**Hand-over after the visit: six-axis arc welding robot with wire feeder and torch**

The customer builds welding cells and sells them from a catalogue to small fabrication shops. Those shops can't keep enough welders. The customer wants its own arm for the cell, 1,500 a year.

What it has to do:
- Payload 6 kg, torch included, with its centre up to 60 mm ahead of the tool face and 100 mm off its axis. The arm also carries up to 10 kg of wire-feeding gear.
- Reach 1,402 mm to the wrist centre, and work in to 500 mm from the swing axis. Swing 300° without dragging cables round the base.
- At least 180°/s on the three main axes and 360°/s at the wrist.
- Return to a taught point within 0.1 mm.
- 180 kg at most; the shops' hoists lift 200 kg.

What it must fit:
- The cell's bed plate: 18 mm steel, four M16 threads on 300 x 270 mm, stops on three sides 159 mm from the centre.
- Tool face to ISO 9409-1-40-4-M6.
- The existing cabinet: 200 V, six servo amplifiers, 2,600 W of motors in all. Its cables end in two size 16B heavy-duty connectors, one for power and one for signals. Gas comes in a 6 mm hose.
- A 350 A source and 1.2 mm solid wire, both fed in from a boom above the cell. Welding voltage must not reach the arm's metal.

Spatter and grinding dust are everywhere. The arm runs two shifts and must be greased in place. ISO 10218-1 applies.

The maker is a machine builder with its own machining and assembly. No single tool may cost over 20,000 dollars. Its benders take one plain tube at a time, so it can't bend a torch neck with the insulation inside.

Cost aim: 9,000 dollars for the arm, without cabinet and source. The customer sells against imported arms, so this matters as much as the reach.

The designer's answer:

**What full stretch asks of the shoulder**

The worst case is the arm level at full reach. The payload's centre can then lie 1,242 + 189 = 1,431 mm from J2, where its 59 N make 84 N m. The feeding gear's 98 N, just ahead of the elbow, adds about 60 N m. The arm's own weight brings the total to an estimated 415 N m, still to be tested. J2 therefore decides the materials and the layout, and every kilogram beyond it counts.

**A serial arm, with its elbow drive at the elbow**

A parallel linkage would keep the J3 drive at the shoulder. That drive weighs about 10 kg, so it would save 10 x 9.81 x 0.58 = 57 N m at J2. But the wrist must work from 500 mm out to full stretch, so the angle at the elbow runs from 31° to 180°. Even with the crank set in the best position, the linkage's lever falls to sin 15.5°, or 27%, at both ends. A serial arm has no such limit.

The links are 160 mm out to J2, 580 mm to J3, 125 mm up to the forearm's line and 650 mm along it. Stretched, that gives 160 + 580 + √(125² + 650²) = 1,402 mm. The lower arm stands to the right of the centre plane and the forearm works beside it, so the elbow opens from 6° to 190°.

**Sharing out 2,600 W**

One 1,200 W motor drives J2, two of 550 W drive J1 and J3, and three of 100 W drive the wrist. Only three types of servo motor are bought, which serves the cost aim.

| Axis | Reduction | Motor at top speed | Rated / peak torque |
|---|---|---|---|
| J1 | 32.54 x 110/30 | 4,180 rpm | 240 / 640 N m |
| J2 | 125 (a 126:1 unit whose case turns) | 4,375 rpm | 412 / 1,029 N m |
| J3 | 108 | 3,780 rpm | 220 / 580 N m |
| J4 | 80 | 5,600 rpm | 18 / 60 N m |
| J5 | 80 | 5,600 rpm | 15 / 29 N m |
| J6 | 50 | 5,170 rpm | 10 / 23 N m |

The large motors run to 5,000 rpm and the small ones to 6,000.

- J1 carries no weight, only inertia, about 50 kg m² at full stretch. Its peak torque reaches 210°/s in 50 x 3.7 / 640 = 0.3 s, or a little more with the drive's own inertia.
- J3 holds 50 N m of payload and under 130 N m in all.
- At the wrist the payload's centre lies up to √(160² + 100²) = 189 mm from J5. That is 11 N m there and at J4, and 5.9 N m at J6.

The main axes have cycloidal reducers, which take five times their rated torque in an emergency stop. At J2 that is 2,060 N m. Ten M10 screws of class 12.9 on a 90 mm circle hold it by friction: 10 x 38 kN x 0.15 x 0.045 m = 2,565 N m. A pilot centres the reducer, and two diamond pins only clock it. J3 is built the same way with M8 screws, but their 10 x 24 kN x 0.15 x 0.037 m = 1,332 N m is only 9% above its 1,225. That friction is assumed, so a slip test must confirm it before release.

**Getting the cables through a turning base**

A motor on the J1 axis would be simplest, but it would push the cables outside, where they would drag round the base. So J1 has a hollow reducer, with its motor 105 mm behind the axis, driving through a pinion and a centre gear. A fixed steel tube, with 32 mm bushes at its ends, guards the harness.

Twisting the harness by 170° each way inside a 120 mm tube would wear it out. Instead it lies in a flat spiral, 635 mm long, under the base's floor. A bent strip hanging from the turret winds the spiral in and out. From the turret, conduits lead past J2 and J3, and the wrist's wires coil loosely round the J4 shaft inside the drum.

**Iron below J2, aluminium above it**

Base and turret are grey iron, which is cheap and stiff, and their weight doesn't load J2. The lower arm, elbow, drum, forearm and wrist are A356, because J2 has no torque left for iron.

All of these are sand castings. Milling them from solid would miss the cost aim, and pressure dies of this size would break the tool limit. Sand casting asks for draft, 2 to 3 mm of machining stock and cores for the rooms. The lower arm has a roof cast over its middle, 182 mm long and 6 mm thick once milled, so that it resists twist as a closed box. Its estimated stiffness is 73 kN m/rad, against 16 for an open channel; this is to be tested.

**A slim wrist**

Motors for J5 and J6 behind the elbow would need nested shafts through J4. Placed crosswise in the forearm, each needs only a toothed belt to reach the wrist. The motor's peak of 1.1 N m pulls the belt with 1.1 / 0.0143 = 77 N. J6 goes on through a pair of mitre gears. Strain wave units with crossed roller bearings carry the wrist and the tool. The drum runs on two matched 6820 bearings, clamped over ground spacers so that they have no play. One cover shape serves both sides of the forearm.

**Wire, current and the torch**

A feeder beside the cell would have to push the wire through a cable longer than the arm. On a shelf at the elbow, about a metre is enough, for about 60 N m at J2. Phenolic laminate under and behind the feeder keeps the welding voltage off the shelf. The torch sits in an insulated shock sensor, whose switch stops the arm after a knock.

The neck is a copper conductor in a separate jacket. Each tube is rolled alone to an arc of 240 mm radius, and the jacket then slides on. The short straight ends take up 0.35 of the 0.6 mm radial play. This misfit grows as length² / radius, so a bend of 60 mm radius with the same ends would need about 1.4 mm and would jam.

**Bought parts**

Motors, reducers, bearings, seals, belts, mitre gears, the feed mechanism, sensor and connectors are bought. The reducers have catalogue gear sets, but their flanges are drilled to order.

**Building and greasing it**

The J1 reducer goes into the turret, and the turret onto the base. J2, the lower arm and the finished elbow follow, then the harness, forearm, wrist, feeder and torch. The bearings of the small wrist shafts are pressed on by their inner rings, so no pressing force passes through their balls. Each cycloidal reducer has a grease inlet and outlet, so new grease drives out the old. J1 to J4 have zero marks, and J5 and J6 have pin holes.

**Check against the brief**

| Target | Verdict |
|---|---|
| 6 kg and 10 kg | Open: J2 needs an estimated 415 N m at full stretch; its motor can hold 499, but its reducer is then about 1% over its rated 412 (see below); load test to come |
| Reach 1,402 mm | Met |
| In to 500 mm | Met: the elbow opens to 20° there, and can close to 6° |
| Swing 300°, no cables round the base | Met: 340°; the harness runs inside, and welding cable and wire come from the boom to the shelf |
| Speeds | To be tested at full load: lifting at full stretch at 180°/s takes 415 x 3.14 / 0.7 = 1,860 W from J2's 1,200 W motor, so its short-time torque at 3,750 rpm must be checked; at light load 210°/s, and 420°/s or more at the wrist |
| Return within 0.1 mm | To be tested |
| 180 kg | Met: 152 kg planned; the pieces add up to about 160 |
| Bed plate, tool face, connectors, hose | Met: four M16 screws on 300 x 270 mm, faces at 159 mm; ISO 9409-1-40-4-M6; two of size 16B; 6 mm |
| 200 V, 2,600 W | Met, with nothing spare |
| 350 A, 1.2 mm wire | To be tested |
| Welding voltage off the arm | To be tested; laminate and the insulated sensor keep it apart |
| Spatter and dust | Gaskets, seals and paint; to be tested |
| Two shifts, greasing in place | Missed so far: some cable loops bend too tightly and some leads have no clip; grease ports fitted; life to be tested |
| ISO 10218-1 | Brakes on all axes, stops at both ends of J1 and J2 and at J3's folded end; its open end still needs a stop or a safety-rated limit; assessment to come |
| 20,000 dollars a tool | Not costed; no pressure dies |
| One tube at a time | Met |
| 9,000 dollars | Not costed; served by sand castings, three types of servo motor and the shared cover |
| 1,500 a year | Not shown; foundry and assembly times have to be worked out |

Weak spots, of which I accept only the hand-broken edges:
- At full stretch, with the payload's centre at its limit, J2's reducer is about 1% over its rated torque, which costs some of its life. The motor has more to give: 5.7 N m x 125 x 0.7 = 499 N m. Rated torque sets the reducer's life; for strength, it may take 1,029 N m at every start and stop. The arm must be lightened or a larger reducer fitted, unless the life worked out from the mean torque over two shifts is long enough.
- At the ends of travel some cable loops bend tighter than cable makers advise, and some leads of 200 to 300 mm have no clip. They carry 200 V and earth wires, and a worn one can hurt someone, so the need for two shifts is missed here. Before release the loops outside the arm must be lengthened, those in the base and drum given another turn, and the leads clipped; the model has none of this yet. The loops' lengths and the clips' places have to be worked out, and the makers' radius and the room for the longer loops checked at both ends of travel.
- The torch cable runs outside and limits the wrist's turns. How far has to be worked out, and the controller's limits set to suit.
- The conductor has only 1 mm of wall at its M9 thread. Its strength and its heat at 350 A are still to be calculated; if either fails, it needs a thicker wall.
- Some short screws rely on friction alone. Those that hold the wrist, tool or torch must be set in thread-locking adhesive, not yet specified in the model, since a falling torch can hurt someone; this makes repairs a little slower.
- Cut edges on several pieces are broken by hand before painting, which costs some time.

design.py (build123d, millimetres) builds the pieces and their assembly, and ends with product, the parts list, where each made piece names the folder of its shop programs. Its other words: bodies: what moves as one, the first standing still; joins: how the copies of a body hold; joints: a tree, each at 0 in the pose drawn; couples: gears, screws, belts and cables; cables: drawn only; order: each copy with the way it comes from, and how far; show: about six seconds of the product at work; stands: false if it is held, hung or bolted down; mounted: what a wall, door or bench holds; part_of: the larger machine; carries: the load of its use; yearly: how many are made in a year; spec: the ratings, loads, sizes and flows of such a product; drives: what moves each axis; tools: tool points with their payload; harnesses: wires and cables with their ends, holds and runs, cut to length. Part 1 of 5:

FILE: design.py
"""Six-axis arc welding robot, 6 kg payload, 1402 mm reach, with wire feeder and torch."""
from collections import namedtuple
from functools import cache
from math import acos, atan2, cos, degrees, hypot, pi, radians, sin, sqrt, tan

from build123d import *


# ---------------------------------------------------------------- patterns and machined features

def ring(pcd, count, start=0, centre=(0, 0)):
    return polar(pcd, [start + 360 * k / count for k in range(count)], centre)


def polar(pcd, angles, centre=(0, 0)):
    return [(centre[0] + pcd / 2 * cos(radians(a)), centre[1] + pcd / 2 * sin(radians(a))) for a in angles]


def grid(us, vs):
    return [(u, v) for u in us for v in vs]


def both(size):
    return -size, size


def rect(u0, u1, v0, v1, r=0):
    return [(u0, v0, r), (u1, v0, r), (u1, v1, r), (u0, v1, r)]


def flats(size, floor, top):
    """Two spanner flats, open toward +z."""
    return [Pocket("spanner flat", "+Z", rect(s * size / 2, s * (size / 2 + 12), -14, 14, 4.5), floor, top) for s in both(1)]


def stepped(start, outside, bores=(), edge=0.3):
    """Half section (r, z) of a turned piece from steps (d, up to z) or tapers (d, d, up to z); square edges get a lead-in chamfer."""
    def side(steps):
        points, z = [], start
        for *d, to in steps:
            points += [p for p in ((d[0] / 2, z), (d[-1] / 2, to)) if p not in points]
            z = to
        return points

    corners, out = side(outside) + side(bores or [(0, outside[-1][-1])])[::-1], []
    for before, p, after in zip(corners[-1:] + corners, corners, corners[1:] + corners[:1]):
        a, b = Vector(before) - Vector(p), Vector(after) - Vector(p)
        if edge and p[0] and b.cross(a).Z > 0.99 * a.length * b.length:
            size = min(edge, 0.4 * a.length, 0.4 * b.length)
            out += [tuple(Vector(p) + v.normalized() * size)[:2] for v in (a, b)]
        else:
            out.append(p)
    return out


# way: the side that the tool comes from. Points are (x, y) across Z, (x, z) across Y and (y, z) across X; floor and top lie along the axis.
Bore = namedtuple("Bore", "name way at d floor top fit frame", defaults=(False, Pos()))
Pocket = namedtuple("Pocket", "name way corners floor top frame", defaults=(Pos(),))
Holes = namedtuple("Holes", "name way points top d depth kind frame", defaults=("drill", Pos()))  # kind: drill, pointed, flat, ream, tap, tap through
PITCH = {3: 0.5, 4: 0.7, 5: 0.8, 6: 1, 8: 1.25, 10: 1.5}
TAP_DRILL = {3: 2.5, 4: 3.3, 5: 4.2, 6: 5, 8: 6.8, 10: 8.5}
CLEAR = {3: 3.4, 4: 4.5, 5: 5.5, 6: 6.6, 8: 9, 10: 11, 16: 18}
TAP_RUN_OUT = 3  # pitches of drilled hole under a blind thread
LEAD_IN = 0.5  # chamfer at the mouth of each seat
SLIP = 0.04  # a pilot is this much under its seat
SNUG = 0.01  # where only one ring turns under the load, it is this much tight (k5) and the other this much free (H7)
FLOAT = 0.3  # end play of a free ring or a roll
STOCK = 3  # machining stock on castings
CENTRE = (0, 0)

# ---------------------------------------------------------------- axes
# Each link's frame has x forward, y to the robot's left and z up; the lower arm's x runs from J2 to J3 and its z to the rear.
SHOULDER = (160, 430)
ARM_LENGTH, ELBOW_RISE, FOREARM_LENGTH, WRIST_LENGTH = 580, 125, 650, 100
SWING, ARM_ANGLE, FOREARM_ANGLE, ROLL, BEND, TWIST = -76, 166.5, 16, -28, 75, 28
BED = 18  # the cell's bed plate, which lies on the floor and takes the anchor screws
BASE = Pos(Z=BED) * Rot(0, 0, -90)
TURRET = BASE * Rot(0, 0, SWING)
ARM = TURRET * Pos(SHOULDER[0], 0, SHOULDER[1]) * Rot(0, -ARM_ANGLE, 0)
ELBOW = ARM * Pos(ARM_LENGTH, 0, 0) * Rot(0, ARM_ANGLE - FOREARM_ANGLE, 0)
FORE = ELBOW * Pos(0, 0, ELBOW_RISE) * Rot(ROLL, 0, 0)
WRIST = FORE * Pos(FOREARM_LENGTH, 0, 0) * Rot(0, BEND, 0)
TOOL = WRIST * Pos(WRIST_LENGTH, 0, 0) * Rot(TWIST, 0, 0)
J3_AT, J4_AT, J5_AT = (ARM_LENGTH, 0), (0, ELBOW_RISE), (FOREARM_LENGTH, 0)

# ---------------------------------------------------------------- servo motors: flange face on z = 0, shaft toward +z
Servo = namedtuple("Servo", "side length flange notch pilot pilot_h pcd screw shaft reach cap plug")
SERVO_1200 = Servo(130, 119, 14, 42, 110, 4, 145, 8, 22, 48, 20, 28)
SERVO_550 = SERVO_1200._replace(length=86, plug=21)
SERVO_100 = Servo(60, 79, 6, 20.5, 50, 3, 70, 4, 8, 25, 18, 18)
SHAFT_SHOULDER, KEY_W, KEY_TOP, SHAFT_FLAT = 7, 6, 13.5, 3.5
SOCKET_HALF, POWER_SOCKET_Z = 10, -39  # the socket box of the large motors
SMALL_SOCKET_OUT, SMALL_SOCKETS_Z = 2, (-46, -68)
SHAFT_END_TAP = Holes("shaft end", "+Z", [CENTRE], SERVO_550.reach, 6, 18, "tap")
SMALL_END_TAP = Holes("shaft end", "+Z", [CENTRE], SERVO_100.reach, 3, 7, "tap")
SMALL_KEY, SMALL_KEY_LENGTH, SMALL_KEY_FLOOR, SMALL_KEYWAY, MOTOR_KEY_Z = 2, 10, 2.8, 5, 16  # DIN 6885 on a shaft of 8, opposite its flat


def key_seat(z):
    return Pocket("key seat", "-X", rect(*both(SMALL_KEY / 2), z - SMALL_KEY_LENGTH / 2, z + SMALL_KEY_LENGTH / 2, 0.9), -SMALL_KEY_FLOOR, -SERVO_100.shaft / 2)


# ---------------------------------------------------------------- cycloidal reducers: carrier face on z = 0
Cycloid = namedtuple("Cycloid", "carrier case flange flange_z length bore seal")  # seal: bore of the O-ring inside the carrier's bolts
RV50 = Cycloid(150, 193, 222, (23, 45), 68, 43, 98)
RV42 = Cycloid(118, 135, 159, (24, 50), 65, 38, 70)
RV25 = Cycloid(94, 113, 133, (14, 36), 62, 38, 45)
CASE_START, CARRIER_PILOT, CORD = 6, 4, 2
J1_CARRIER_TAPS = Holes("carrier", "-Z", ring(120, 12, 15), 0, 8, 18, "tap")
# J2 and J3 each have ten screws of class 12.9 and two dowels. Dry friction alone holds 2560 and 1330 N m; an emergency stop may ask 2060 and 1225.
J2_PCD, J3_PCD, CARRIER_DOWEL = 90, 74, (8, 24)
DOWEL_ANGLES = (0, 180)
SCREW_ANGLES = [a for a in range(0, 360, 30) if a not in DOWEL_ANGLES]
J2_CARRIER_TAPS = Holes("carrier", "-Z", polar(J2_PCD, SCREW_ANGLES), 0, 10, 18, "tap")
J3_CARRIER_TAPS = Holes("carrier", "-Z", polar(J3_PCD, SCREW_ANGLES), 0, 8, 18, "tap")
J2_DOWELS, J3_DOWELS = (Holes("dowels", "-Z", polar(pcd, DOWEL_ANGLES), 0, CARRIER_DOWEL[0], CARRIER_DOWEL[1] / 2, "ream") for pcd in (J2_PCD, J3_PCD))
DOWEL_SEAT = (CARRIER_DOWEL[0] + 0.03, CARRIER_DOWEL[1] / 2 + 1, "ream")  # a sliding fit in the casting
# The pilot centres each carrier, so the dowels only clock it: their free ends are diamonds, pressed in with the lands along the bolt circle
Diamond = namedtuple("Diamond", "d land width neck run_out")
CARRIER_DIAMOND = Diamond(CARRIER_DOWEL[0] - 0.01, 1.6, 7, 6.6, 1)  # ground to g6
# Each unit has one grease port on either side, so that new grease drives the old out past the discs, pins and cranks.
GREASE_WAY, GREASE_MOUTH, J1_INLET_AT, INLET_RING = 5, 4, (0, -66), 6
J1_CASE_BOLTS, J3_CASE_BOLTS = ring(208, 8, 22.5), ring(123, 16, 11.25)
HUB_BOW, HUB_PCD = 17, 147  # the lower arm leaves its hub at this angle
HUB_ANGLES = [180 + side * a for a in (22.5, 45, 67.5, 78.75, 90, 101.25, 112.5, 157.5) for side in both(1)] + [180]
J2_CASE_TAPS = Holes("case", "+Z", polar(HUB_PCD, HUB_ANGLES), RV42.flange_z[1], 6, 18, "tap")
INPUT_HUB, INPUT_LENGTH = 36, 64
INPUT_SEAL, TUBE_SEAL = (INPUT_HUB, 50, 7), (42, 55, 7)
B6810, B6820, B6807, F698 = (50, 65, 7), (100, 125, 13), (35, 47, 7), (8, 19, 6)  # bore, outside, width
F698_FLANGE = 1.5

# ---------------------------------------------------------------- strain wave units: input face on z = 0
Wave = namedtuple("Wave", "case case_h nose output length plate room cam bolts screw")
HD20 = Wave(93, 26, 68, 56, 45, 14, 54, 49, ring(82, 6), 5)
HD17 = Wave(62, 18, 48, 38, 23, 5.5, 44, 33.8, ring(56, 6), 3)
WAVE_RING, THIN_CORD, FLANGE_RING = 49, 1, 12  # O-rings under the wrist units' cases and the tool flange
J4_CASE_RING, J4_SHAFT_RING = 58, 20  # with the one round the motor's pilot, these shut J4's grease in
J4_OUTPUT_TAPS = Holes("output", "+Z", ring(40, 6), HD20.length, 5, 10, "tap")
POST_ANGLES, POST_LENGTHS, POST_WASHER = (150, 210), (30, 70, 12), (9, 4.3, 0.8)  # posts for the tie, under a washer, and for the fixed clip; the third is on the shaft
J4_POST_TAPS = Holes("posts", "+Z", polar(77, POST_ANGLES), HD20.case_h, 4, 9, "tap")
WRIST_OUTPUT_TAPS = Holes("output", "+Z", ring(27, 8, 22.5), HD17.length, 4, HD17.plate, "tap through")
J5_CASE_TAPS = Holes("case", "-Z", HD17.bolts, 0, 3, 10, "tap")

# ---------------------------------------------------------------- rubber-lined clips, DIN 3016: the screw on z, the bundle along y
Clip = namedtuple("Clip", "bore outside width offset screw")
SMALL_CLIP, LARGE_CLIP, CLIP_TAB = Clip(8, 12.4, 9, 11, 4), Clip(17, 22, 12, 17.5, 5), 1.2

# ---------------------------------------------------------------- base
BASE_R, BASE_H, BASE_WALL = 155, 146, 11
FEET, FOOT_R, FOOT_H = grid(both(135), both(150)), 28, 24
BOX_END, BOX_HALF, BOX_Z = -262, 105, (12, 135)
BATTERY_BOX, BATTERY_TOP, BOARD_Z = (-250, -182, -24, 102), 158, 131
J1_SEAT, FLOOR_UNDER = 58, 46
STOP_X, STOP_T, STOP_FOOT, STOP_BOLTS = -127, 18, 18, both(27)  # the turret's lug meets it at 171 degrees each way
# The post holds the drive's peak, and bends before the lug or the reducer is harmed; a rubber buffer lies over it.
STOP_POST, STOP_TOP, BUFFER_T, BUFFER_FOOT = 7, 55, 3, 40  # half width and height of the post
STOP_SIDE = [(-37, 0, 1), (37, 0, 1), (37, STOP_FOOT, 1), (STOP_POST, STOP_FOOT, 8.5), (STOP_POST, STOP_TOP, 1), (-STOP_POST, STOP_TOP, 1), (-STOP_POST, STOP_FOOT, 8.5), (-37, STOP_FOOT, 1)]
STOP_CUTS = [Holes("screws", "-Z", grid([0], STOP_BOLTS), 0, CLEAR[10], STOP_FOOT + 1)]
BOARD_AT, BOARD_SIZE, BOARD_T = (-216, 48), (42, 80), 1.6
BOARD_HOLES, HOLDER_HOLES = grid(both(16), both(35)), [(8, 29.25), (-4, -17.25)]
BOARD_WAY = (-216, -4)  # hole for the battery leads
CLAMP_SIZE, CLAMP_BORE, CLAMP_PITCH = (46, 26, 12), 17, 32  # two like halves that squeeze the bundle
CABLE_CLAMP_CUTS = [Bore("cable way", "+Z", CENTRE, CLAMP_BORE, -CLAMP_SIZE[2] / 2 - 0.5, CLAMP_SIZE[2] / 2, True),
                    Holes("screws", "+Y", grid(both(CLAMP_PITCH / 2), [0]), CLAMP_SIZE[1] / 2, CLEAR[5], CLAMP_SIZE[1] / 2 + 1)]
BASE_CLAMP = (-172, 0, 35)  # behind the connector plate
COVER_T, PLATE_T, CONNECTOR_FLANGE, LOCK_NUT_T = 2, 4, 4, 4
EARTH_TAP, LUG_T = Holes("earth", "-X", [(84, 98)], BOX_END + 12, 5, 10, "tap"), 0.8
POWER_AT, SIGNAL_AT, INSERT_DEPTH = (-64, 74), (-12, 74), 12
CONNECTOR_WINDOW, CONNECTOR_HOLES = (35, 86), grid(both(16), both(51.5))  # heavy-duty bulkhead housings of size 16B
CONNECTOR_TAPS = Holes("connector", "-X", [(y + u, z + v) for y, z in (POWER_AT, SIGNAL_AT) for u, v in CONNECTOR_HOLES], BOX_END - PLATE_T, 4, PLATE_T, "tap through")
HOSE_UNIONS, UNION_D = [(38, 60), (68, 60)], 12  # for the gas, and a spare one
PLATE_TAPS = Holes("connector plate", "-X", grid(both(97), (24, 74, 123)), BOX_END, 5, 11, "tap")
LID_TAPS = Holes("battery lid", "+Z", grid((-243, -189), (-17, 95)), BATTERY_TOP, 4, 9, "tap")
BOARD_TAPS = Holes("battery board", "+Z", [(BOARD_AT[0] + u, BOARD_AT[1] + v) for u, v in BOARD_HOLES], BOARD_Z, 3, 6, "tap")
STAND_OFF_TAPS = [Holes("stand-off", way, [(-222, 30)], y, 6, 16, "tap through") for way, y in (("+Y", BOX_HALF), ("-Y", -BOX_HALF))]
DATUM_R, DATUM_HALF, DATUM_H, DATUMS = 159, 28, 14, [Rot(Z=a) for a in (-90, 0, 90)]  # faces that go against the bed plate's stops
MARK_PITCH, MARK_SIZE = 14, (22, 8, 1)  # zero marks: a pair lines up at each axis's zero
BASE_MARK, J1_MARK = (Rot(0, 0, 148) * Pos(159, 0, z) * Rot(0, 90, 0) * Rot(0, 0, 90) for z in (139.5, 159))
STOP_TAPS = Holes("stop block", "+Z", grid([STOP_X], STOP_BOLTS), J1_SEAT, 10, 22, "tap through")
BASE_CLAMP_TAPS = Holes("cable clamp", "+Z", grid([BASE_CLAMP[0]], both(CLAMP_PITCH / 2)), BASE_CLAMP[2] - CLAMP_SIZE[1] / 2, 5, 11, "tap through")
BOTTOM_TAPS = Holes("bottom cover", "-Z", ring(262, 3), 6, 5, 11, "tap")
OUTER_CLIP_ANGLE = 270  # where the harness's spiral starts along the wall
OUTER_CLIP_TAP = Holes("spiral clip", "-Z", polar(272, [OUTER_CLIP_ANGLE]), 31, 5, 9, "tap")
J1_INLET_Z, J1_INLET_STEP = (FLOOR_UNDER + J1_SEAT) / 2, -81  # a gallery in a rib of the floor leads grease under the reducer
J1_INLET_TAP = Holes("grease inlet", "-Y", [(0, J1_INLET_Z)], -BASE_R - 1, 10, 13, "tap")
J1_INLET_CUTS = [J1_INLET_TAP._replace(d=TAP_DRILL[10], depth=J1_INLET_STEP - J1_INLET_TAP.top, kind="pointed"),
                 J1_INLET_TAP._replace(d=GREASE_WAY, top=J1_INLET_STEP, depth=J1_INLET_AT[1] - J1_INLET_STEP + 3, kind="pointed"),
                 Holes("grease inlet", "+Z", [J1_INLET_AT], J1_SEAT, GREASE_MOUTH, J1_SEAT - J1_INLET_Z), J1_INLET_TAP]


def mark_taps(frame):
    return Holes("zero mark", "+Z", grid(both(MARK_PITCH / 2), [0]), 0, 3, 5, "tap", frame)


BASE_CUTS = [
    Pocket("sole", "-Z", rect(-180, 180, -195, 195, 12), 0, -STOCK),
    *[Pocket("datum", "-Z", rect(DATUM_R, DATUM_R + 24, *both(DATUM_HALF + 12), 10.5), DATUM_H + 1, -STOCK, frame) for frame in DATUMS],
    Bore("bolt face", "-Z", CENTRE, 146, FLOOR_UNDER, FLOOR_UNDER - STOCK),
    *[Bore("cover seat", "-Z", boss, 24, BOTTOM_TAPS.top, BOTTOM_TAPS.top - STOCK) for boss in BOTTOM_TAPS.points],
    Bore("rim", "+Z", CENTRE, 2 * BASE_R + 6, BASE_H, BASE_H + STOCK),
    Bore("reducer seat", "+Z", CENTRE, RV50.carrier + SLIP, J1_SEAT, J1_SEAT + CARRIER_PILOT, True),
    Pocket("stop seat", "+Z", rect(-138, -112, -44, 44, 10.5), J1_SEAT, J1_SEAT + STOCK),
    *[Bore("anchor seat", "+Z", foot, 34, FOOT_H, FOOT_H + 4) for foot in FEET],
    Pocket("lid face", "+Z", rect(-262, -170, -36, 114, 11), BATTERY_TOP, BATTERY_TOP + STOCK),
    Pocket("plate face", "-X", rect(-118, 118, 0, 148, 11), BOX_END, BOX_END - STOCK),
    Bore("earth seat", "-X", EARTH_TAP.points[0], 16, EARTH_TAP.top, BOX_END),
    Holes("carrier bolts", "+Z", J1_CARRIER_TAPS.points, J1_SEAT + CARRIER_PILOT, CLEAR[8], 20),
    Holes("anchors", "+Z", FEET, FOOT_H, CLEAR[16], FOOT_H + 1),
    PLATE_TAPS, LID_TAPS, BOARD_TAPS, *STAND_OFF_TAPS, STOP_TAPS, BASE_CLAMP_TAPS, BOTTOM_TAPS, OUTER_CLIP_TAP, EARTH_TAP, mark_taps(BASE_MARK), *J1_INLET_CUTS]

# ---------------------------------------------------------------- J1 drive
J1_MODULE, PINION_TEETH, GEAR_TEETH, BACKLASH = 1.5, 30, 110, 0.08
J1_MOTOR_AT, J1_MOTOR_Z = (-J1_MODULE * (PINION_TEETH + GEAR_TEETH) / 2, 0), 184
SUN_BEARINGS, SUN_FLANGE, SUN_PILOT = (41, 96), 78, 56
SUN_TAPS = Holes("centre gear", "+Z", ring(72, 6), SUN_FLANGE, 5, 8, "tap through")
GEAR_WIDTH, GEAR_WEB, PINION_HUB, PINION_LENGTH = 14, 8, 24, 42
PINION = stepped(0, [(36, PINION_HUB), (J1_MODULE * (PINION_TEETH + 2), PINION_LENGTH)], [(SERVO_550.shaft, PINION_LENGTH)], 0.5)
CENTRE_GEAR = stepped(0, [(J1_MODULE * (GEAR_TEETH + 2), GEAR_WIDTH)], [(SUN_PILOT, GEAR_WEB), (144, GEAR_WIDTH)], 0.5)
CENTRE_GEAR_CUTS = [Holes("screws", "+Z", SUN_TAPS.points, GEAR_WEB, CLEAR[5], GEAR_WEB + 1)]
KEYWAY_TOP, END_WASHER = 13.8, (32, 3)
TUBE_FLANGE, TUBE_BORE, TUBE_RING_Z, TUBE_LENGTH = (78, 3), 36, 12, 120
CABLE_TUBE = stepped(0, [(TUBE_FLANGE[0] - SLIP, TUBE_FLANGE[1]), (TUBE_SEAL[0], TUBE_LENGTH)], [(TUBE_BORE, TUBE_LENGTH)], 1)
BUSH_BORE = 32
TUBE_BUSH = stepped(-10, [(TUBE_BORE + 0.08, 0), (41, 3)], [(BUSH_BORE, -2), (BUSH_BORE, 34, 1), (34, 38, 3)])  # a bell mouth for the harness at each end

# ---------------------------------------------------------------- turret
NOSE_Z, RIM_Z, DECK = J1_SEAT + RV50.flange_z[1], (150, 177), 276
RIM_AT, RIM_D = (9, 0), 330
TURRET_PLAN = [(0, -70, 78), (60, 75, 18), (-70, 53, 40), (-158, 48, 30), (-158, -48, 30), (-84, -100, 36)]  # circles that the wall wraps
TURRET_WALL, TURRET_FLOOR, TAIL_UNDER, DECK_FRONT = 9, 166, 168, 32
SIDE_FACE, HUMP_TOP = -158, 290
SIDE_BOX = [(-106, 168, 10), (52, 168, 14), (106, 208, 14), (104, 252, 14), (58, HUMP_TOP, 14), (-24, HUMP_TOP, 6), (-34, DECK - 2, 6), (-106, DECK - 2, 10)]
SIDE_ROOM = [(-88, 180, 8), (48, 180, 8), (88, 212, 8), (88, 252, 8), (54, 280, 8), (-18, 280, 6), (-30, 264, 6), (-88, 264, 8)]
LEAD_HUMP, HUMP_Y = [(-48, 266), (-48, 278), (-30, 278), (-10, 298, 8), (DECK_FRONT, 298, 7), (DECK_FRONT, 266)], (56, 91.5)
LEAD_HOLE, LEAD_HOLE_D, LEAD_WALL, LEAD_GRIP = (74.5, 282), 16, 8, 7
DECK_EDGE = [(-205, -170, 11), (-36, -170, 11), (-36, -56), (30, -56, 11), (30, 54, 11), (-50, 54), (-50, 130, 11), (-205, 130, 11)]
# The upright's sections: z, rear x, front x, left y at the rear, left y at the front.
UPRIGHT = [(170, 20, 163, 92, 40), (205, 20, 177, 90, 35), (240, 22, 193, 82, 29), (275, 28, 209, 63, 22), (305, 47, 222, 39, 16), (335, 65, 235, 19, 11), (362, 73, 243, 8, 7), (395, 76, 243, 6, 6), (430, 78, 242, 6, 6)]
UPRIGHT_RIGHT, HEAD_R = -58, 95
J2_MOTOR_Y, J2_SEAT, HEAD_FACE = 10, -14, -61
J2_BOLT_FACE, J2_SEAL_Y, J2_BOLTS = -5, -5, polar(J2_PCD, SCREW_ANGLES, SHOULDER)
TURRET_CLAMP = (-9, -50, 226)
# Two like halves, screwed to the casting, squeeze a split rubber bush onto the harness; the covers come off over their screws' heads
CONDUIT_BLOCK, CONDUIT_D, CONDUIT_PITCH, CONDUIT_DEPTH, HEAD_HOLE = (58, 47, 14), 28, 46, 24, 10
CONDUIT_SEAT, BUSH_FLANGE, BUSH_GRIP = CONDUIT_DEPTH + CONDUIT_BLOCK[1] / 2, (34, 3), 14  # under the cover; the sleeve's end goes over a flange
CONDUIT_CLAMP_CUTS = [Bore("conduit way", "+Z", CENTRE, CONDUIT_D, -CONDUIT_BLOCK[2] / 2 - 0.5, CONDUIT_BLOCK[2] / 2, True),
                      Holes("screws", "-Y", grid(both(CONDUIT_PITCH / 2), [0]), 0, CLEAR[5], CONDUIT_BLOCK[1] / 2 + 1)]
TURRET_CONDUIT = ((52, 240), 50)  # place and heading of the clamp
EYE_TAP = Holes("eye bolt", "+Z", [(-68, 78)], DECK, 10, 18, "tap")
DECK_TAPS = Holes("deck cover", "+Z", [(-181, 46), (-181, -46), (-84, -124), (-46, -76), (21, 40), (22, -38)], DECK, 5, 11, "tap")
SIDE_TAPS = Holes("side cover", "-Y", [(-97, 262), (-97, 180), (10, 285), (96, 244), (97, 216), (46, 174)], SIDE_FACE, 5, 11, "tap")
SIDE_PLUG = (-70, 246)
J1_MOTOR_TAPS = [Holes("J1 motor", "+Z", polar(SERVO_550.pcd, both(a), J1_MOTOR_AT), J1_MOTOR_Z, 8, 18, kind) for a, kind in ((45, "tap"), (135, "tap through"))]  # blind over the grease chamber
J1_PILOT_FLOOR = J1_MOTOR_Z - SERVO_550.pilot_h - 0.75 * CORD  # an O-ring lies under the motor's pilot
J1_CASE_TAPS = Holes("J1 case", "-Z", J1_CASE_BOLTS, NOSE_Z, 8, 16, "tap")
J2_MOTOR_TAPS = Holes("J2 motor", "+Y", ring(SERVO_1200.pcd, 4, 45, SHOULDER), J2_MOTOR_Y, 8, 18, "tap")
J2_MARK = Pos(SHOULDER[0] - 6, -51, SHOULDER[1] + HEAD_R + 2)
WALL_PORT = Pos(21, 94.5, 244) * Rot(-90, 0, 0)
J2_INLET_Y, J2_INLET_ANGLE, J2_INLET_R = -9, 165, (31, HEAD_R - 4.5)  # the nipple stands level with the carrier's seat, so that one drilling reaches it
HEAD_PORT = Pos(SHOULDER[0], J2_INLET_Y, SHOULDER[1]) * Rot(0, 90 - J2_INLET_ANGLE, 0) * Pos(0, 0, J2_INLET_R[1])
HATCH = Rot(0, 0, -129) * Pos(168, -48, 222) * Rot(0, 90, 0) * Rot(0, 0, 90)  # a cover on the right rear wall
HATCH_COVER, HATCH_WINDOW = (-30, 30, -46, 46, 6), (-15, 15, -28, 28, 8)
HATCH_TAPS = Holes("hatch cover", "+Z", grid(both(23), both(38)), 0, 5, 9, "tap", HATCH)
SPARE_TAPS = [Holes("spare thread", "+Z", [CENTRE], 0, 4, depth, "tap through", frame)  # for the user's hose clips
              for depth, frame in ((7, Pos(-3, HUMP_Y[1], 284) * Rot(-90, 0, 0)), (14, Pos(-140, 83, 186) * Rot(0, 0, 10) * Rot(-90, 0, 0)))]
J1_OUTLET = Pos(-155.5, 0, 159) * Rot(0, -90, 0)  # above the gears, under the tail
J2_STOP = [(90, 236), (171, 236, 4), (160, 262, 4), (90, 262)]  # the ledge that the front bumper meets just past J2's range
DOG_D, DOG_HALF, DOG_T = (322, 344), 34, 4  # a steel dog under the rim's front works the cell's zone switch
DOG_TAPS = Holes("dog", "-Z", polar(sum(DOG_D) / 2, both(8)), RIM_Z[0], 4, 8, "tap")
TUBE_SEAL_Z, TUBE_BOSS = J1_SEAT + 107, J1_SEAT + TUBE_LENGTH
# A bent strip hangs from the turret through the cable tube, and carries the inner end of the harness's flat spiral round with it
DRIVER, DRIVER_X, DRIVER_HALF, DRIVER_T, DRIVER_BEND, DRIVER_Z, DRIVER_TAB = Rot(Z=90), 10, 7, 3, 3, (31, 188), 17
DRIVER_HEAD = [(DRIVER_TAB, -DRIVER_HALF), (24, -DRIVER_HALF, 1), (24, -12, 3.5), (36, -12, 6), (36, 12, 6), (24, 12, 3.5), (24, DRIVER_HALF, 1), (DRIVER_TAB, DRIVER_HALF)]  # it passes the tube
DRIVER_FOOT = [(DRIVER_TAB, -DRIVER_HALF), (22, -DRIVER_HALF, 2), (22, -31, 5), (34, -31, 5), (34, DRIVER_HALF, 5), (DRIVER_TAB, DRIVER_HALF)]
DRIVER_TAPS = Holes("harness driver", "+Z", grid([30], both(6)), DRIVER_Z[1], 5, 9, "tap", DRIVER)
DRIVER_CLIP_TAP, DRIVER_CLIP_TURN = Holes("clip", "-Z", [(28, -25)], DRIVER_Z[0], 5, DRIVER_T, "tap through"), 150


def conduit_bolts(clamp):
    return polar(CONDUIT_PITCH, [clamp[1] + a for a in both(90)], clamp[0])


def conduit_taps(clamp, face):
    return Holes("conduit clamp", "-Y", conduit_bolts(clamp), face + CONDUIT_SEAT, 5, 14.5, "tap")


def port(frame, depth):
    return Holes("plug", "+Z", [CENTRE], 0.5, 6, depth + 0.5, "tap through", frame)


def gallery(frame, depth):
    """A long grease way, tapped at its mouth."""
    return [Holes("plug", "+Z", [CENTRE], 0, GREASE_WAY, depth, "pointed", frame), Holes("plug", "+Z", [CENTRE], 0, 6, 10, "tap", frame)]


TURRET_CUTS = [
    Bore("nose face", "-Z", CENTRE, 290, NOSE_Z, NOSE_Z - STOCK),
    Bore("J1 case seat", "-Z", CENTRE, RV50.case + SLIP, J1_SEAT + RV50.length + 1, NOSE_Z, True),
    Bore("gear chamber", "-Z", CENTRE, 174, J1_SEAT + SUN_BEARINGS[1], J1_SEAT + RV50.length + 1),
    Bore("sun bearing seat", "-Z", CENTRE, B6810[1] + SNUG, J1_SEAT + SUN_BEARINGS[1] + B6810[2] + FLOAT, J1_SEAT + SUN_BEARINGS[1], True),
    Bore("bearing relief", "-Z", CENTRE, 60, TUBE_SEAL_Z - 1, J1_SEAT + SUN_BEARINGS[1] + B6810[2] + FLOAT),
    Bore("tube seal seat", "-Z", CENTRE, TUBE_SEAL[1], TUBE_SEAL_Z + TUBE_SEAL[2], TUBE_SEAL_Z - 1, True),
    Bore("tube way", "-Z", CENTRE, 47, TUBE_BOSS + 1, TUBE_SEAL_Z + TUBE_SEAL[2]),
    Pocket("deck", "+Z", DECK_EDGE, DECK, DECK + 8),
    Pocket("J1 motor face", "+Z", rect(J1_MOTOR_AT[0] - 67, J1_MOTOR_AT[0] + 67, -67, 67, 27), J1_MOTOR_Z, J1_MOTOR_Z + STOCK),
    Bore("J1 motor pilot", "+Z", J1_MOTOR_AT, SERVO_550.pilot + SLIP, J1_PILOT_FLOOR, J1_MOTOR_Z, True),
    Bore("pinion room", "+Z", J1_MOTOR_AT, 54, J1_SEAT + RV50.length - 0.5, J1_PILOT_FLOOR),
    Bore("J2 motor face", "+Y", SHOULDER, 170, J2_MOTOR_Y, J2_MOTOR_Y + 12),
    Bore("J2 motor pilot", "+Y", SHOULDER, SERVO_1200.pilot + SLIP, J2_MOTOR_Y - 5, J2_MOTOR_Y, True),
    Bore("head face", "-Y", SHOULDER, 2 * HEAD_R + 4, HEAD_FACE, HEAD_FACE - STOCK),
    Bore("J2 flange room", "-Y", SHOULDER, RV42.flange + 5, -36, HEAD_FACE),
    Bore("J2 case room", "-Y", SHOULDER, RV42.case + 5, J2_SEAT - CARRIER_PILOT, -36),
    Bore("J2 carrier seat", "-Y", SHOULDER, RV42.carrier + SLIP, J2_SEAT, J2_SEAT - CARRIER_PILOT, True),
    Bore("J2 seal seat", "-Y", SHOULDER, INPUT_SEAL[1], J2_SEAL_Y, J2_SEAT, True),
    Bore("J2 shaft way", "-Y", SHOULDER, 42, J2_MOTOR_Y + STOCK, J2_SEAL_Y),
    Pocket("side face", "-Y", rect(-120, 120, 166, 304, 11), SIDE_FACE, SIDE_FACE - 8),
    Holes("J2 bolt heads", "+Y", J2_BOLTS, J2_MOTOR_Y - 5, 17, J2_MOTOR_Y - 5 - J2_BOLT_FACE, "flat"),
    Holes("J2 carrier bolts", "+Y", J2_BOLTS, J2_BOLT_FACE, CLEAR[10], J2_BOLT_FACE - J2_SEAT + 1),
    Holes("J2 dowels", "-Y", polar(J2_PCD, DOWEL_ANGLES, SHOULDER), J2_SEAT, *DOWEL_SEAT),
    Holes("J2 grease way", "-Y", polar(2 * J2_INLET_R[0], [J2_INLET_ANGLE], SHOULDER), J2_SEAT, GREASE_MOUTH, J2_INLET_Y - J2_SEAT, "pointed"),
    TURRET_DRAINS := Holes("drains", "-Z", [(-70, -100), (-112, -84)], RIM_Z[0], CLEAR[6], 30),
    Holes("lead hole", "+X", [LEAD_HOLE], DECK_FRONT, LEAD_HOLE_D, 12),
    J1_CASE_TAPS, *J1_MOTOR_TAPS, J2_MOTOR_TAPS, DECK_TAPS, EYE_TAP, SIDE_TAPS,
    TURRET_CLAMP_TAPS := Holes("cable clamp", "+Z", grid([TURRET_CLAMP[0] + u for u in both(CLAMP_PITCH / 2)], [TURRET_CLAMP[1]]), TURRET_CLAMP[2] - CLAMP_SIZE[1] / 2, 5, 12, "tap"),
    conduit_taps(TURRET_CONDUIT, SIDE_FACE), DRIVER_TAPS, DOG_TAPS, HATCH_TAPS, *SPARE_TAPS,
    mark_taps(J1_MARK), mark_taps(J2_MARK), port(WALL_PORT, 14), *gallery(HEAD_PORT, J2_INLET_R[1] - J2_INLET_R[0]), port(J1_OUTLET, 25)]

# ---------------------------------------------------------------- lower arm
ARM_PLAN = [(0, 0, 86), (205, -164, -150), (415, -134, -120), (ARM_LENGTH, 0, 70), (440, -9, 120), (175, -189, 300)]  # circles; minus for hollow curves
ARM_INNER, ARM_PARTING, ARM_FLOOR, ARM_HUB, ARM_FACE = -78, -86, -91, -97, -151
ARM_WALL = 14
ARM_RAMP = [(-100, ARM_HUB), (-5, ARM_HUB, 120), (135, ARM_FACE - STOCK, 90), (478, ARM_FACE - STOCK, 70), (590, ARM_HUB, 90), (670, ARM_HUB), (670, -50), (-100, -50)]
J2_HUB_FACE, J3_SEAT, HUB_BOLT_FACE, J3_BOLT_FACE = J2_SEAT - RV42.flange_z[1], -66, -90, -86
BOLT_RING, HUB_WASHER = (90, 58, 4), (12, 6.4, 1.6)  # steel under the heads keeps the pressure on the aluminium to 80 and 170 MPa
HUB_BOLTS = polar(HUB_PCD, [a + HUB_BOW for a in HUB_ANGLES])
ARM_COVER = [(158, -5, 5), (446, -5, 5), (474, 107, 5), (128, 107, 5)]
ARM_TAPS = Holes("arm cover", "-Y", [(166, 4), (142, 98), (355, 4), (355, 99), (440, 4), (463, 98)], ARM_FACE, 5, 12, "tap")
ARM_CONDUITS = [((183, 52), 0), ((414, 52), 0)]
# Against twist, the middle is a closed box under the cover, and the open ends have a thick floor
ARM_BED, ARM_ROOF = ARM_FACE + CONDUIT_SEAT, (216, 398, ARM_FACE - 12, ARM_FACE + 6)
ARM_BEDS = [[(start, ARM_FLOOR + 1), (start + 24, ARM_BED, 20), (end - 20, ARM_BED, 20), (end, ARM_FLOOR + 1)] for start, end in ((60, 246), (366, 540))]
ARM_EARTH_TAP = Holes("earth", "-Y", [(204, 78)], ARM_BED - 2, 5, 10, "tap")
ARM_MARKS = [Pos(x, ARM_INNER + 2, z) * Rot(-90, 0, 0) * Rot(0, 0, 90) for x, z in ((103, 6), (492, 0))]  # arm upright, forearm level
BUMPER_Y, BUMPER_H, BUMPER_SEAT = -94, 23, 10
BUMPER = stepped(0, [(28, BUMPER_H)], [(CLEAR[6], BUMPER_SEAT), (12, BUMPER_H)], 1)
J3_BUMPER = (478, -44)
BUMPER_TAPS = [Holes("bumper", way, [(x, BUMPER_Y)], z, 6, 12, "tap") for way, (x, z) in (("-Z", (162, -40)), ("-Z", J3_BUMPER), ("+Z", (175, 113)))]
BUMPER_LOCKS = Holes("bumper set screws", "+Y", [(tap.points[0][0], tap.top + (7 if tap.way == "-Z" else -7)) for tap in BUMPER_TAPS], ARM_INNER, 4, 14, "tap through")
ARM_PADS = [[(110, 12, 10), (186, 22, 14), (186, 82, 14), (110, 82, 10)], [(452, 26, 8), (480, 84, 8), (425, 104, 22), (398, 48, 22)]]
GAUGE_HOLES, GAUGE_TAPS = [(173, 52), (420, 69)], [(153, 59), (161, 35), (445, 77), (434, 54)]  # for the zeroing gauge
ARM_CUTS = [
    Bore("J2 hub face", "+Y", CENTRE, 176, J2_HUB_FACE, J2_HUB_FACE + STOCK),
    Bore("J2 case seat", "+Y", CENTRE, RV42.case + SLIP, J2_SEAT - RV42.length - 2, J2_HUB_FACE, True),
    Bore("J3 hub face", "+Y", J3_AT, 140, J3_SEAT + CARRIER_PILOT, J3_SEAT + CARRIER_PILOT + STOCK),
    Bore("J3 carrier seat", "+Y", J3_AT, RV25.carrier + SLIP, J3_SEAT, J3_SEAT + CARRIER_PILOT, True),
    Pocket("cover face", "-Y", rect(105, 505, -50, 125, 11), ARM_FACE, ARM_FACE - STOCK),
    Holes("J2 bolts", "+Y", HUB_BOLTS, J2_HUB_FACE, CLEAR[6], J2_HUB_FACE - HUB_BOLT_FACE + 1),
    Holes("J3 bolts", "+Y", polar(J3_PCD, SCREW_ANGLES, J3_AT), J3_SEAT, CLEAR[8], J3_SEAT - J3_BOLT_FACE + 1),
    Holes("J3 dowels", "+Y", polar(J3_PCD, DOWEL_ANGLES, J3_AT), J3_SEAT, *DOWEL_SEAT),
    Holes("J2 bolt heads", "-Y", HUB_BOLTS, HUB_BOLT_FACE - 34, HUB_WASHER[0] + 0.5, 34, "flat"),
    Bore("bolt ring seat", "-Y", J3_AT, BOLT_RING[0] + 2, J3_BOLT_FACE, ARM_HUB),
    J3_OUTLET := Holes("J3 grease outlet", "-Y", [J3_AT], J3_BOLT_FACE, 6, J3_SEAT - J3_BOLT_FACE, "tap through"),
    Holes("gauge holes", "+Y", GAUGE_HOLES, ARM_INNER + 3, 13, 9, "flat"),
    Holes("gauge threads", "+Y", GAUGE_TAPS, ARM_INNER + 3, 6, 12, "tap"),
    Holes("gauge thread drains", "+Y", GAUGE_TAPS, ARM_INNER + 3, TAP_DRILL[6], 30),
    Bore("earth seat", "-Y", ARM_EARTH_TAP.points[0], 18, ARM_EARTH_TAP.top, ARM_EARTH_TAP.top - STOCK),
    ARM_TAPS, *BUMPER_TAPS, BUMPER_LOCKS, ARM_EARTH_TAP, *map(mark_taps, ARM_MARKS), *[conduit_taps(clamp, ARM_FACE) for clamp in ARM_CONDUITS],
    HUB_PORTS := Holes("grease ports", "-Y", [(-26, 8), (52, 24)], ARM_HUB, 6, 16, "tap through")]  # J2's outlets; the higher one is opened

# ---------------------------------------------------------------- elbow
BARREL_D, BARREL_X = 140, (72, 178)
ELBOW_PLAN = [(0, 0, 79), (136, 16, -42), (132, 76, 10), (70, 76, 10), (-58, 57, 22)]
ELBOW_RIGHT, ELBOW_LEFT, J3_MOTOR_Y = -60, 42, 15
MOTOR_RECESS = [(-100, 20), (-100, -100), (110, -100), (110, -8), (78, -8), (86, 72, 42), (-73, 72, 16), (-73, 20)]
ELBOW_WEB = [(-66, 76), (84, 126), (84, 76)]
ELBOW_BOX = [(-62, 190, 8), (-62, 132, 12), (75, 64, 20), (152, 64, 10), (152, 190, 10)]
ELBOW_ROOM = [(-54, 182, 6), (-54, 137, 8), (77, 72, 14), (144, 72, 6), (144, 182, 6)]
ELBOW_BOX_Y = (-152, -72)
ELBOW_CONDUIT = ((44, 108), 63.5)
J3_STOP = 5.8  # the elbow's opening at which a pad under its box meets the bumper
# The box is shut: a foam gasket lies under its cover, the conduit's clamp stands against two cheeks, and the leads to the motors and the feeder
# leave through a slit grommet, bedded in sealant, in a hole that their plugs pass
ELBOW_WALL, ELBOW_WAY, ELBOW_WAY_D, ELBOW_GRIP, FOAM_T, FOAM_GAP = 7, (5, 160), 32, 11.5, 2, 1.4
ELBOW_CLAMP = Pos(ELBOW_CONDUIT[0][0], 0, ELBOW_CONDUIT[0][1]) * Rot(0, -ELBOW_CONDUIT[1], 0)
ELBOW_CLAMP_FACE = ELBOW_BOX_Y[0] + CONDUIT_BLOCK[1] / 2 - CONDUIT_DEPTH  # it lies flush under the gasket
GASKET_TONGUE = [(round(p.X, 1), round(p.Z, 1), 2) for p in ((ELBOW_CLAMP * Pos(u, 0, v)).position for u, v in ((-17.5, 33), (8, 33), (8, -33), (-17.5, -33)))]
GASKET_OPENING = [(-42, 182, 2), (-54, 170, 2), (-54, 150, 2), (-43, 145, 2), (-38, 129, 2), *GASKET_TONGUE, (77, 72, 14), (132, 72, 2), (144, 84, 2), (144, 170, 2), (132, 182, 2)]
J3_FLANGE_SEAT, J4_SEAT = J3_SEAT + RV25.flange_z[1], 86
SPACER_W = 6  # two rings, ground together, stand between the drum's matched bearings and keep their preload
J4_BEARING_X = BARREL_X[1] - 2 * B6820[2] - SPACER_W
OUTER_SPACER = stepped(0, [(B6820[1] - 0.2, SPACER_W)], [(118, SPACER_W)])
INNER_SPACER = stepped(0, [(107, SPACER_W)], [(B6820[0] + 0.1, SPACER_W)])
RING_NUT_D, RING_NUT_W, RING_NUT_PITCH = 111, 7, 1.5  # at 100 N m it clamps the inner rings on their spacer; two set screws lock it
RING_NUT = stepped(-RING_NUT_W, [(RING_NUT_D, 0)], [(B6820[0], 0)])
RING_NUT_CUTS = [Holes("pin spanner", "-Z", ring((RING_NUT_D + B6820[0]) / 2, 4), -RING_NUT_W, 3, 4)]
RING_NUT_LOCKS = [Holes("lock", "+X", [(0, -RING_NUT_W / 2)], RING_NUT_D / 2, 3, 7, "tap through", Rot(Z=a)) for a in (45, 225)]
J3_POCKET, J3_SEAL_Y = -2, 6
SHELF = Pos(0, 0, 226) * Rot(0, -8.5, 0)  # on top of the feeder's shelf
SHELF_X, SHELF_Y, SHELF_T, SHELF_LIP = (-160, 135), (-88, 80), 4, 24
SHELF_TAPS = Holes("shelf", "+Z", grid((88, 122), (-58, 24)), -SHELF_T, 6, 14, "tap", SHELF)
ELBOW_TAPS = Holes("elbow cover", "-Y", [(143, 181), (143, 73), (-53, 181), (-53, 139)], ELBOW_BOX_Y[0], 5, 12, "tap")
GASKET_HOLES = [(CLEAR[5], ELBOW_TAPS.points), (8.5, conduit_bolts(ELBOW_CONDUIT))]
J3_CASE_TAPS = Holes("J3 case", "-Y", J3_CASE_BOLTS, J3_FLANGE_SEAT, 5, 15, "tap")
J3_MOTOR_TAPS = Holes("J3 motor", "+Y", ring(SERVO_550.pcd, 4, 45), J3_MOTOR_Y, 8, 18, "tap")
J4_CASE_TAPS = Holes("J4 case", "+X", ring(82, 6, 0, J4_AT), J4_SEAT, 5, J4_SEAT - BARREL_X[0] + STOCK, "tap through")

J4_MOTOR_TAPS = Holes("J4 motor", "+X", ring(SERVO_100.pcd, 4, 45, J4_AT), J4_SEAT, 4, J4_SEAT - BARREL_X[0] + STOCK, "tap through")
J3_MARK = Pos(0, -48, -81) * Rot(180, 0, 0)
J4_MARK = Pos(171, BARREL_D / 2 + 2, ELBOW_RISE) * Rot(-90, 0, 0) * Rot(0, 0, 90)
BARREL_PORT = Pos(112, BARREL_D / 2 + 2, 112) * Rot(-90, 0, 0)
J3_INLET = Rot(0, 250, 0) * Pos(0, J3_POCKET - 2, ELBOW_PLAN[0][2])
J4_FILLER = Pos(J4_SEAT - 6, 0, ELBOW_RISE + BARREL_D / 2 + 1)  # it leads to the wave generator; the barrel's side port greases the coil of wires
ELBOW_CUTS = [
    Bore("J3 face", "-Y", CENTRE, 162, ELBOW_RIGHT, ELBOW_RIGHT - STOCK),
    Bore("J3 flange seat", "-Y", CENTRE, RV25.flange + 3, J3_FLANGE_SEAT, ELBOW_RIGHT),
    Bore("J3 case seat", "-Y", CENTRE, RV25.case + SLIP, J3_POCKET, J3_FLANGE_SEAT, True),
    Bore("J3 seal seat", "-Y", CENTRE, INPUT_SEAL[1], J3_SEAL_Y, J3_POCKET, True),
    Bore("J3 shaft way", "-Y", CENTRE, 42, J3_MOTOR_Y + STOCK, J3_SEAL_Y),
    Pocket("cover face", "-Y", rect(-76, 166, 50, 204, 11), ELBOW_BOX_Y[0], ELBOW_BOX_Y[0] - STOCK),
    Pocket("clamp seat", "-Y", rect(-CONDUIT_BLOCK[2] / 2, 16, -42, 42, 10.5), ELBOW_CLAMP_FACE + CONDUIT_SEAT, ELBOW_BOX_Y[0], ELBOW_CLAMP),
    Bore("lead way", "-Y", ELBOW_WAY, ELBOW_WAY_D, ELBOW_BOX_Y[1] + 1, ELBOW_BOX_Y[1] - ELBOW_WALL),
    Pocket("J3 motor face", "+Y", [(-68, 68, 14), (-68, 10), (-95, 10, 11), (-95, -95, 11), (100, -95, 11), (100, -8, 11), (68, -8), (68, 68, 14)], J3_MOTOR_Y, ELBOW_LEFT),
    Bore("J3 motor pilot", "+Y", CENTRE, SERVO_550.pilot + SLIP, J3_MOTOR_Y - 5, J3_MOTOR_Y, True),
    Bore("barrel face", "+X", J4_AT, BARREL_D + 12, BARREL_X[1], BARREL_X[1] + STOCK),
    Bore("J4 bearing seat", "+X", J4_AT, B6820[1] + SNUG, J4_BEARING_X - FLOAT, BARREL_X[1], True),
    Bore("J4 case seat", "+X", J4_AT, HD20.case + SLIP, J4_SEAT, J4_SEAT + 5, True),
    Bore("J4 motor pilot", "+X", J4_AT, SERVO_100.pilot + SLIP, BARREL_X[0] - STOCK - 1, J4_SEAT, True),
    Pocket("J4 motor face", "-X", rect(-31, 31, ELBOW_RISE - 31, ELBOW_RISE + 31, 12), BARREL_X[0], BARREL_X[0] - STOCK),
    Bore("J4 motor seal", "-X", J4_AT, SERVO_100.pilot + 2.6 * CORD, BARREL_X[0] + 0.8 * CORD, BARREL_X[0]),
    Pocket("shelf face", "+Z", rect(64, 146, -80, 46, 11), -SHELF_T, STOCK - SHELF_T, SHELF),
    J3_CASE_TAPS, J3_MOTOR_TAPS, J4_CASE_TAPS, J4_MOTOR_TAPS, ELBOW_TAPS, SHELF_TAPS, conduit_taps(ELBOW_CONDUIT, ELBOW_CLAMP_FACE),
    mark_taps(J3_MARK), mark_taps(J4_MARK), port(BARREL_PORT, 16), port(J3_INLET, 24), *gallery(J4_FILLER, (BARREL_D - SERVO_100.pilot) / 2 + 2)]

# ---------------------------------------------------------------- J4 shaft and drum
J4_OUTPUT_X, DRUM_X, DRUM_D = J4_SEAT + HD20.length, (179, 269), (138, 133)
DRUM_BAND = [(137.6, 190), (136.2, 192)]  # diameter and place of the step behind its rim
# The shaft is a spool, bolted to the reducer's output and to the drum's hub
J4_SHAFT_D, J4_FLANGE_D, J4_FLANGE_T, J4_PILOT, HUB_PILOT, HUB_D, DRUM_HUB = 26, 54, (8, 11), 14, 22, 56, 14
HUB_X, DRUM_REAR = DRUM_X[1] - DRUM_HUB, J4_BEARING_X - RING_NUT_W
J4_SHAFT_LENGTH = HUB_X - J4_OUTPUT_X
J4_SHAFT = stepped(-3, [(J4_PILOT - SLIP, 0), (J4_FLANGE_D, J4_FLANGE_T[0]), (J4_SHAFT_D, J4_SHAFT_LENGTH - J4_FLANGE_T[1]), (J4_FLANGE_D, J4_SHAFT_LENGTH), (HUB_PILOT - SLIP, J4_SHAFT_LENGTH + 6)])
HUB_TAPS = Holes("drum", "+Z", ring(40, 6, 30), J4_SHAFT_LENGTH, 6, J4_FLANGE_T[1], "tap through")
DRUM_WIRE_WAY, WIRE_WAY_D, DRUM_WEB = (29, 0), 17, 11
SHAFT_POST_TAP = Holes("post", "-Y", [(0, 99)], 1 - J4_SHAFT_D / 2, 4, 9, "tap")
J4_SHAFT_CUTS = [Holes("flange screws", "-Z", J4_OUTPUT_TAPS.points, 0, CLEAR[5], J4_FLANGE_T[0] + 1), HUB_TAPS,
                 Holes("ways for the flange screws", "+Z", J4_OUTPUT_TAPS.points[1:], J4_SHAFT_LENGTH, 9, J4_FLANGE_T[1] + 1),
                 Pocket("wire notch", "+Z", rect(15.3, 40, -6, 6, 5.5), J4_SHAFT_LENGTH - J4_FLANGE_T[1] - 0.5, J4_SHAFT_LENGTH),
                 Bore("post seat", "-Y", SHAFT_POST_TAP.points[0], 14, SHAFT_POST_TAP.top, -J4_SHAFT_D / 2), SHAFT_POST_TAP]
DRUM_MOUTH, DRUM_SHOULDER, DRUM_PILOT, DRUM_PILOT_H = 92, 107, 84, 3
DRUM_TAPS = Holes("forearm", "+X", polar(119, [side + a for side in (0, 180) for a in (0, 53, 90, 127)]), DRUM_X[1] - DRUM_PILOT_H, 5, 11, "tap")
DRUM_MARK = Pos(186, DRUM_D[0] / 2 + 2, 0) * Rot(-90, 0, 0) * Rot(0, 0, 90)
DRUM_PORT_ANGLES = (20, 140, 260)
DRUM_PORTS = [Rot(a, 0, 0) * Pos(224, DRUM_D[0] / 2, 0) * Rot(-90, 0, 0) for a in DRUM_PORT_ANGLES]
DRUM_CUTS = [Bore("hub face", "-X", CENTRE, HUB_D + 4, HUB_X, HUB_X - STOCK), Holes("hub screws", "+X", HUB_TAPS.points, DRUM_X[1], CLEAR[6], DRUM_HUB + 1), DRUM_TAPS,
             Holes("wire way", "+X", [DRUM_WIRE_WAY], DRUM_X[1], WIRE_WAY_D, DRUM_HUB + 2), mark_taps(DRUM_MARK), *[port(p, 11) for p in DRUM_PORTS]]

# ---------------------------------------------------------------- forearm
FLANGE_X = (DRUM_X[1] - DRUM_PILOT_H, 277)
FORE_HALF, FORE_HIGH, FORK_R, FORK_GAP = 55, 42.5, 41, 42
NECK = [(272, 51, 51, 50), (281, 51, 50, 48), (290, 52, 46, 39), (299, 55, 42, 23), (308, 57.5, 40, 9), (317, 58, 40, 4)]  # x, half width, half height, corner
FORE_SIDE = [(317, -40), (345, -FORE_HIGH, 60), (520, -FORE_HIGH), (FOREARM_LENGTH, -FORK_R), (FOREARM_LENGTH, FORK_R), (520, FORE_HIGH), (345, FORE_HIGH, 60), (317, 40)]
FORK_SCOOP = [(470, 50), (530, 37, 90), (586, 0, 8), (530, -37, 90), (470, -50), (710, -50), (710, 50)]
J5_BELT, J6_BELT, PULLEY_TEETH, BELT_PITCH, BELT_WIDTH = 450, 660, 30, 3, 6  # S3M belts
J5_MOTOR_X, J6_MOTOR_X = (FOREARM_LENGTH - (belt - PULLEY_TEETH * BELT_PITCH) / 2 for belt in (J5_BELT, J6_BELT))
BAY_HALF, LEDGE_Y, MOTOR_PLATE, CAP_SEAT, CAP_PILOT = 32, 38, ((-44, 52), 61, 4), 47, 44
# With its screws loose, each motor slides 6 toward the wrist, where 5 let the belt over a flange, and 2 away from it
PLATE_SLOTS, BELT_SLACK, BELT_TAKE_UP = grid((-38, 43.5), both(19)), 6, 2
PLATE_ROOM = (MOTOR_PLATE[0][0] - BELT_TAKE_UP - 0.5, MOTOR_PLATE[0][1] + BELT_SLACK + 0.5)
LEDGES = ((-46, -SERVO_100.side / 2 - BELT_TAKE_UP - 1), (SERVO_100.side / 2 + BELT_SLACK + 1, 50))
PULLEY_D, PULLEY_W, PULLEY_HUB, BELT_Y, BELT_GROOVE = 27.9, 7, 18, 56, (1.95, 1.11)  # between the flanges; the S3M groove's width and depth
FORE_COVER_START, FORE_COVER_H, FORE_COVER_SEAT, FORE_COVER_CORNER = 309, 15, 4, 14
FORE_COVER_WALL, FORE_COVER_BOSS = 7, 14  # an even wall, led round each screw's notch
GASKET_W, GASKET_T, GASKET_GAP = 11, 1, 0.8  # wide, and thick when free and squeezed
FORE_COVER_BOLTS = grid([318], both(34)) + grid((425, 573), both(36)) + [(FOREARM_LENGTH + 36, 0)]
SIDES = (("+Y", 1), ("-Y", -1))
CAP_BOLTS = [(FOREARM_LENGTH + u, v) for u, v in HD17.bolts]
J5_PIN, J5_PIN_R, J6_PIN, J6_PIN_AT = 3, 35, 4, (0, 36)  # a pin through both links sets each wrist axis to zero
FORE_COVER_TAPS = [Holes("cover", way, FORE_COVER_BOLTS, s * FORE_HALF, 4, 8.5, "tap") for way, s in SIDES]
LEDGE_TAPS = [Holes("motor plate", way, [(x + u, v) for u, v in PLATE_SLOTS], s * LEDGE_Y, 4, 9, "tap") for (way, s), x in zip(SIDES, (J5_MOTOR_X, J6_MOTOR_X))]
RIGHT_CAP_TAPS = Holes("right cap", "-Y", CAP_BOLTS, -CAP_SEAT, 3, CAP_SEAT - FORK_GAP + 2, "tap through")
FORE_PORT = Pos(535, 30, 33) * Rot(0, 22, 0)
FOREARM_CUTS = [
    *[cut for (way, s), x in zip(SIDES, (J5_MOTOR_X, J6_MOTOR_X)) for cut in (
        Pocket("cover face", way, rect(286, 706, -56, 56, 11), s * FORE_HALF, s * (FORE_HALF + STOCK + 1)),
        Pocket("motor ledge", way, rect(x + PLATE_ROOM[0], x + PLATE_ROOM[1], -BAY_HALF + 0.5, BAY_HALF - 0.5, 10.5), s * LEDGE_Y, s * FORE_HALF),
        Bore("cap seat", way, J5_AT, 64, s * CAP_SEAT, s * FORE_HALF))],
    Bore("left cap pilot", "+Y", J5_AT, CAP_PILOT, FORK_GAP - STOCK, CAP_SEAT, True),
    Bore("right cap pilot", "-Y", J5_AT, CAP_PILOT, STOCK - FORK_GAP, -CAP_SEAT, True),
    Pocket("fork", "+Z", rect(600, 712, -FORK_GAP, FORK_GAP, 11), -36, 36),
    Bore("flange face", "-X", CENTRE, 142, FLANGE_X[0], FLANGE_X[0] - STOCK),
    Bore("flange pilot", "-X", CENTRE, DRUM_PILOT, DRUM_X[1] + 1, FLANGE_X[0], True),
    Holes("flange bolts", "-X", DRUM_TAPS.points, FLANGE_X[0], CLEAR[5], FLANGE_X[1] - FLANGE_X[0] + 1),
    Holes("J5 case bolts", "+Y", CAP_BOLTS, CAP_SEAT, CLEAR[3], CAP_SEAT - FORK_GAP + 2),
    Holes("zero pin", "-Y", [(FOREARM_LENGTH, J5_PIN_R)], -FORE_HALF, J5_PIN, FORE_HALF - FORK_GAP + 2),
    *FORE_COVER_TAPS, *LEDGE_TAPS, RIGHT_CAP_TAPS, port(FORE_PORT, 22)]
FORE_COVER_CUTS = [
    Pocket("joint face", "-Z", rect(296, 704, -54, 54, 11), 0, -2),
    Holes("screw seats", "+Z", FORE_COVER_BOLTS, FORE_COVER_SEAT + 0.5, 7.6, 0.5, "flat"),
    Holes("screws", "+Z", FORE_COVER_BOLTS, FORE_COVER_SEAT, CLEAR[4], FORE_COVER_SEAT + 0.5)]

# ---------------------------------------------------------------- wrist
WRIST_D, WRIST_HALF, WRIST_FACE, RING_D = 76, 41, 76, 81
J5_OUTPUT_Y, J5_WALL, J6_SEAT, CARRIER_SEAT = FORK_GAP - HD17.length, 3.5, 64, 46
MITRE_TEETH, MITRE_BACK, MITRE_SCREW = 20, 20, 16.5  # module 1; from the wrist centre to the hub's back and to its set screw
SHAFT_COLLAR, CAP_T, INNER_BEARING, OUTER_BEARING = 10.5, 3, 23, 51
J5_SHAFT_START, J5_COLLAR, J5_INNER_BEARING, SHAFT_END, CAM_WEB = 31, 37.5, 38.5, 65, 3
PULLEY_KEY_Z, MITRE_KEY_Z = 58, 14
CARRIER_TAPS = Holes("carrier", "+X", ring(36, 4, 45), CARRIER_SEAT, 3, 8, "tap")
J6_CASE_TAPS = Holes("J6 case", "+X", HD17.bolts, J6_SEAT, 3, 10, "tap")
WRIST_GREASE = [*[Rot(Y=a) * Pos(0, -6, WRIST_D / 2 + 0.5) for a in (-20, -104)], *[Rot(X=a) * Pos(55, 0, 36.5) for a in (-60, -180)]]  # in and out, for J5 and for J6
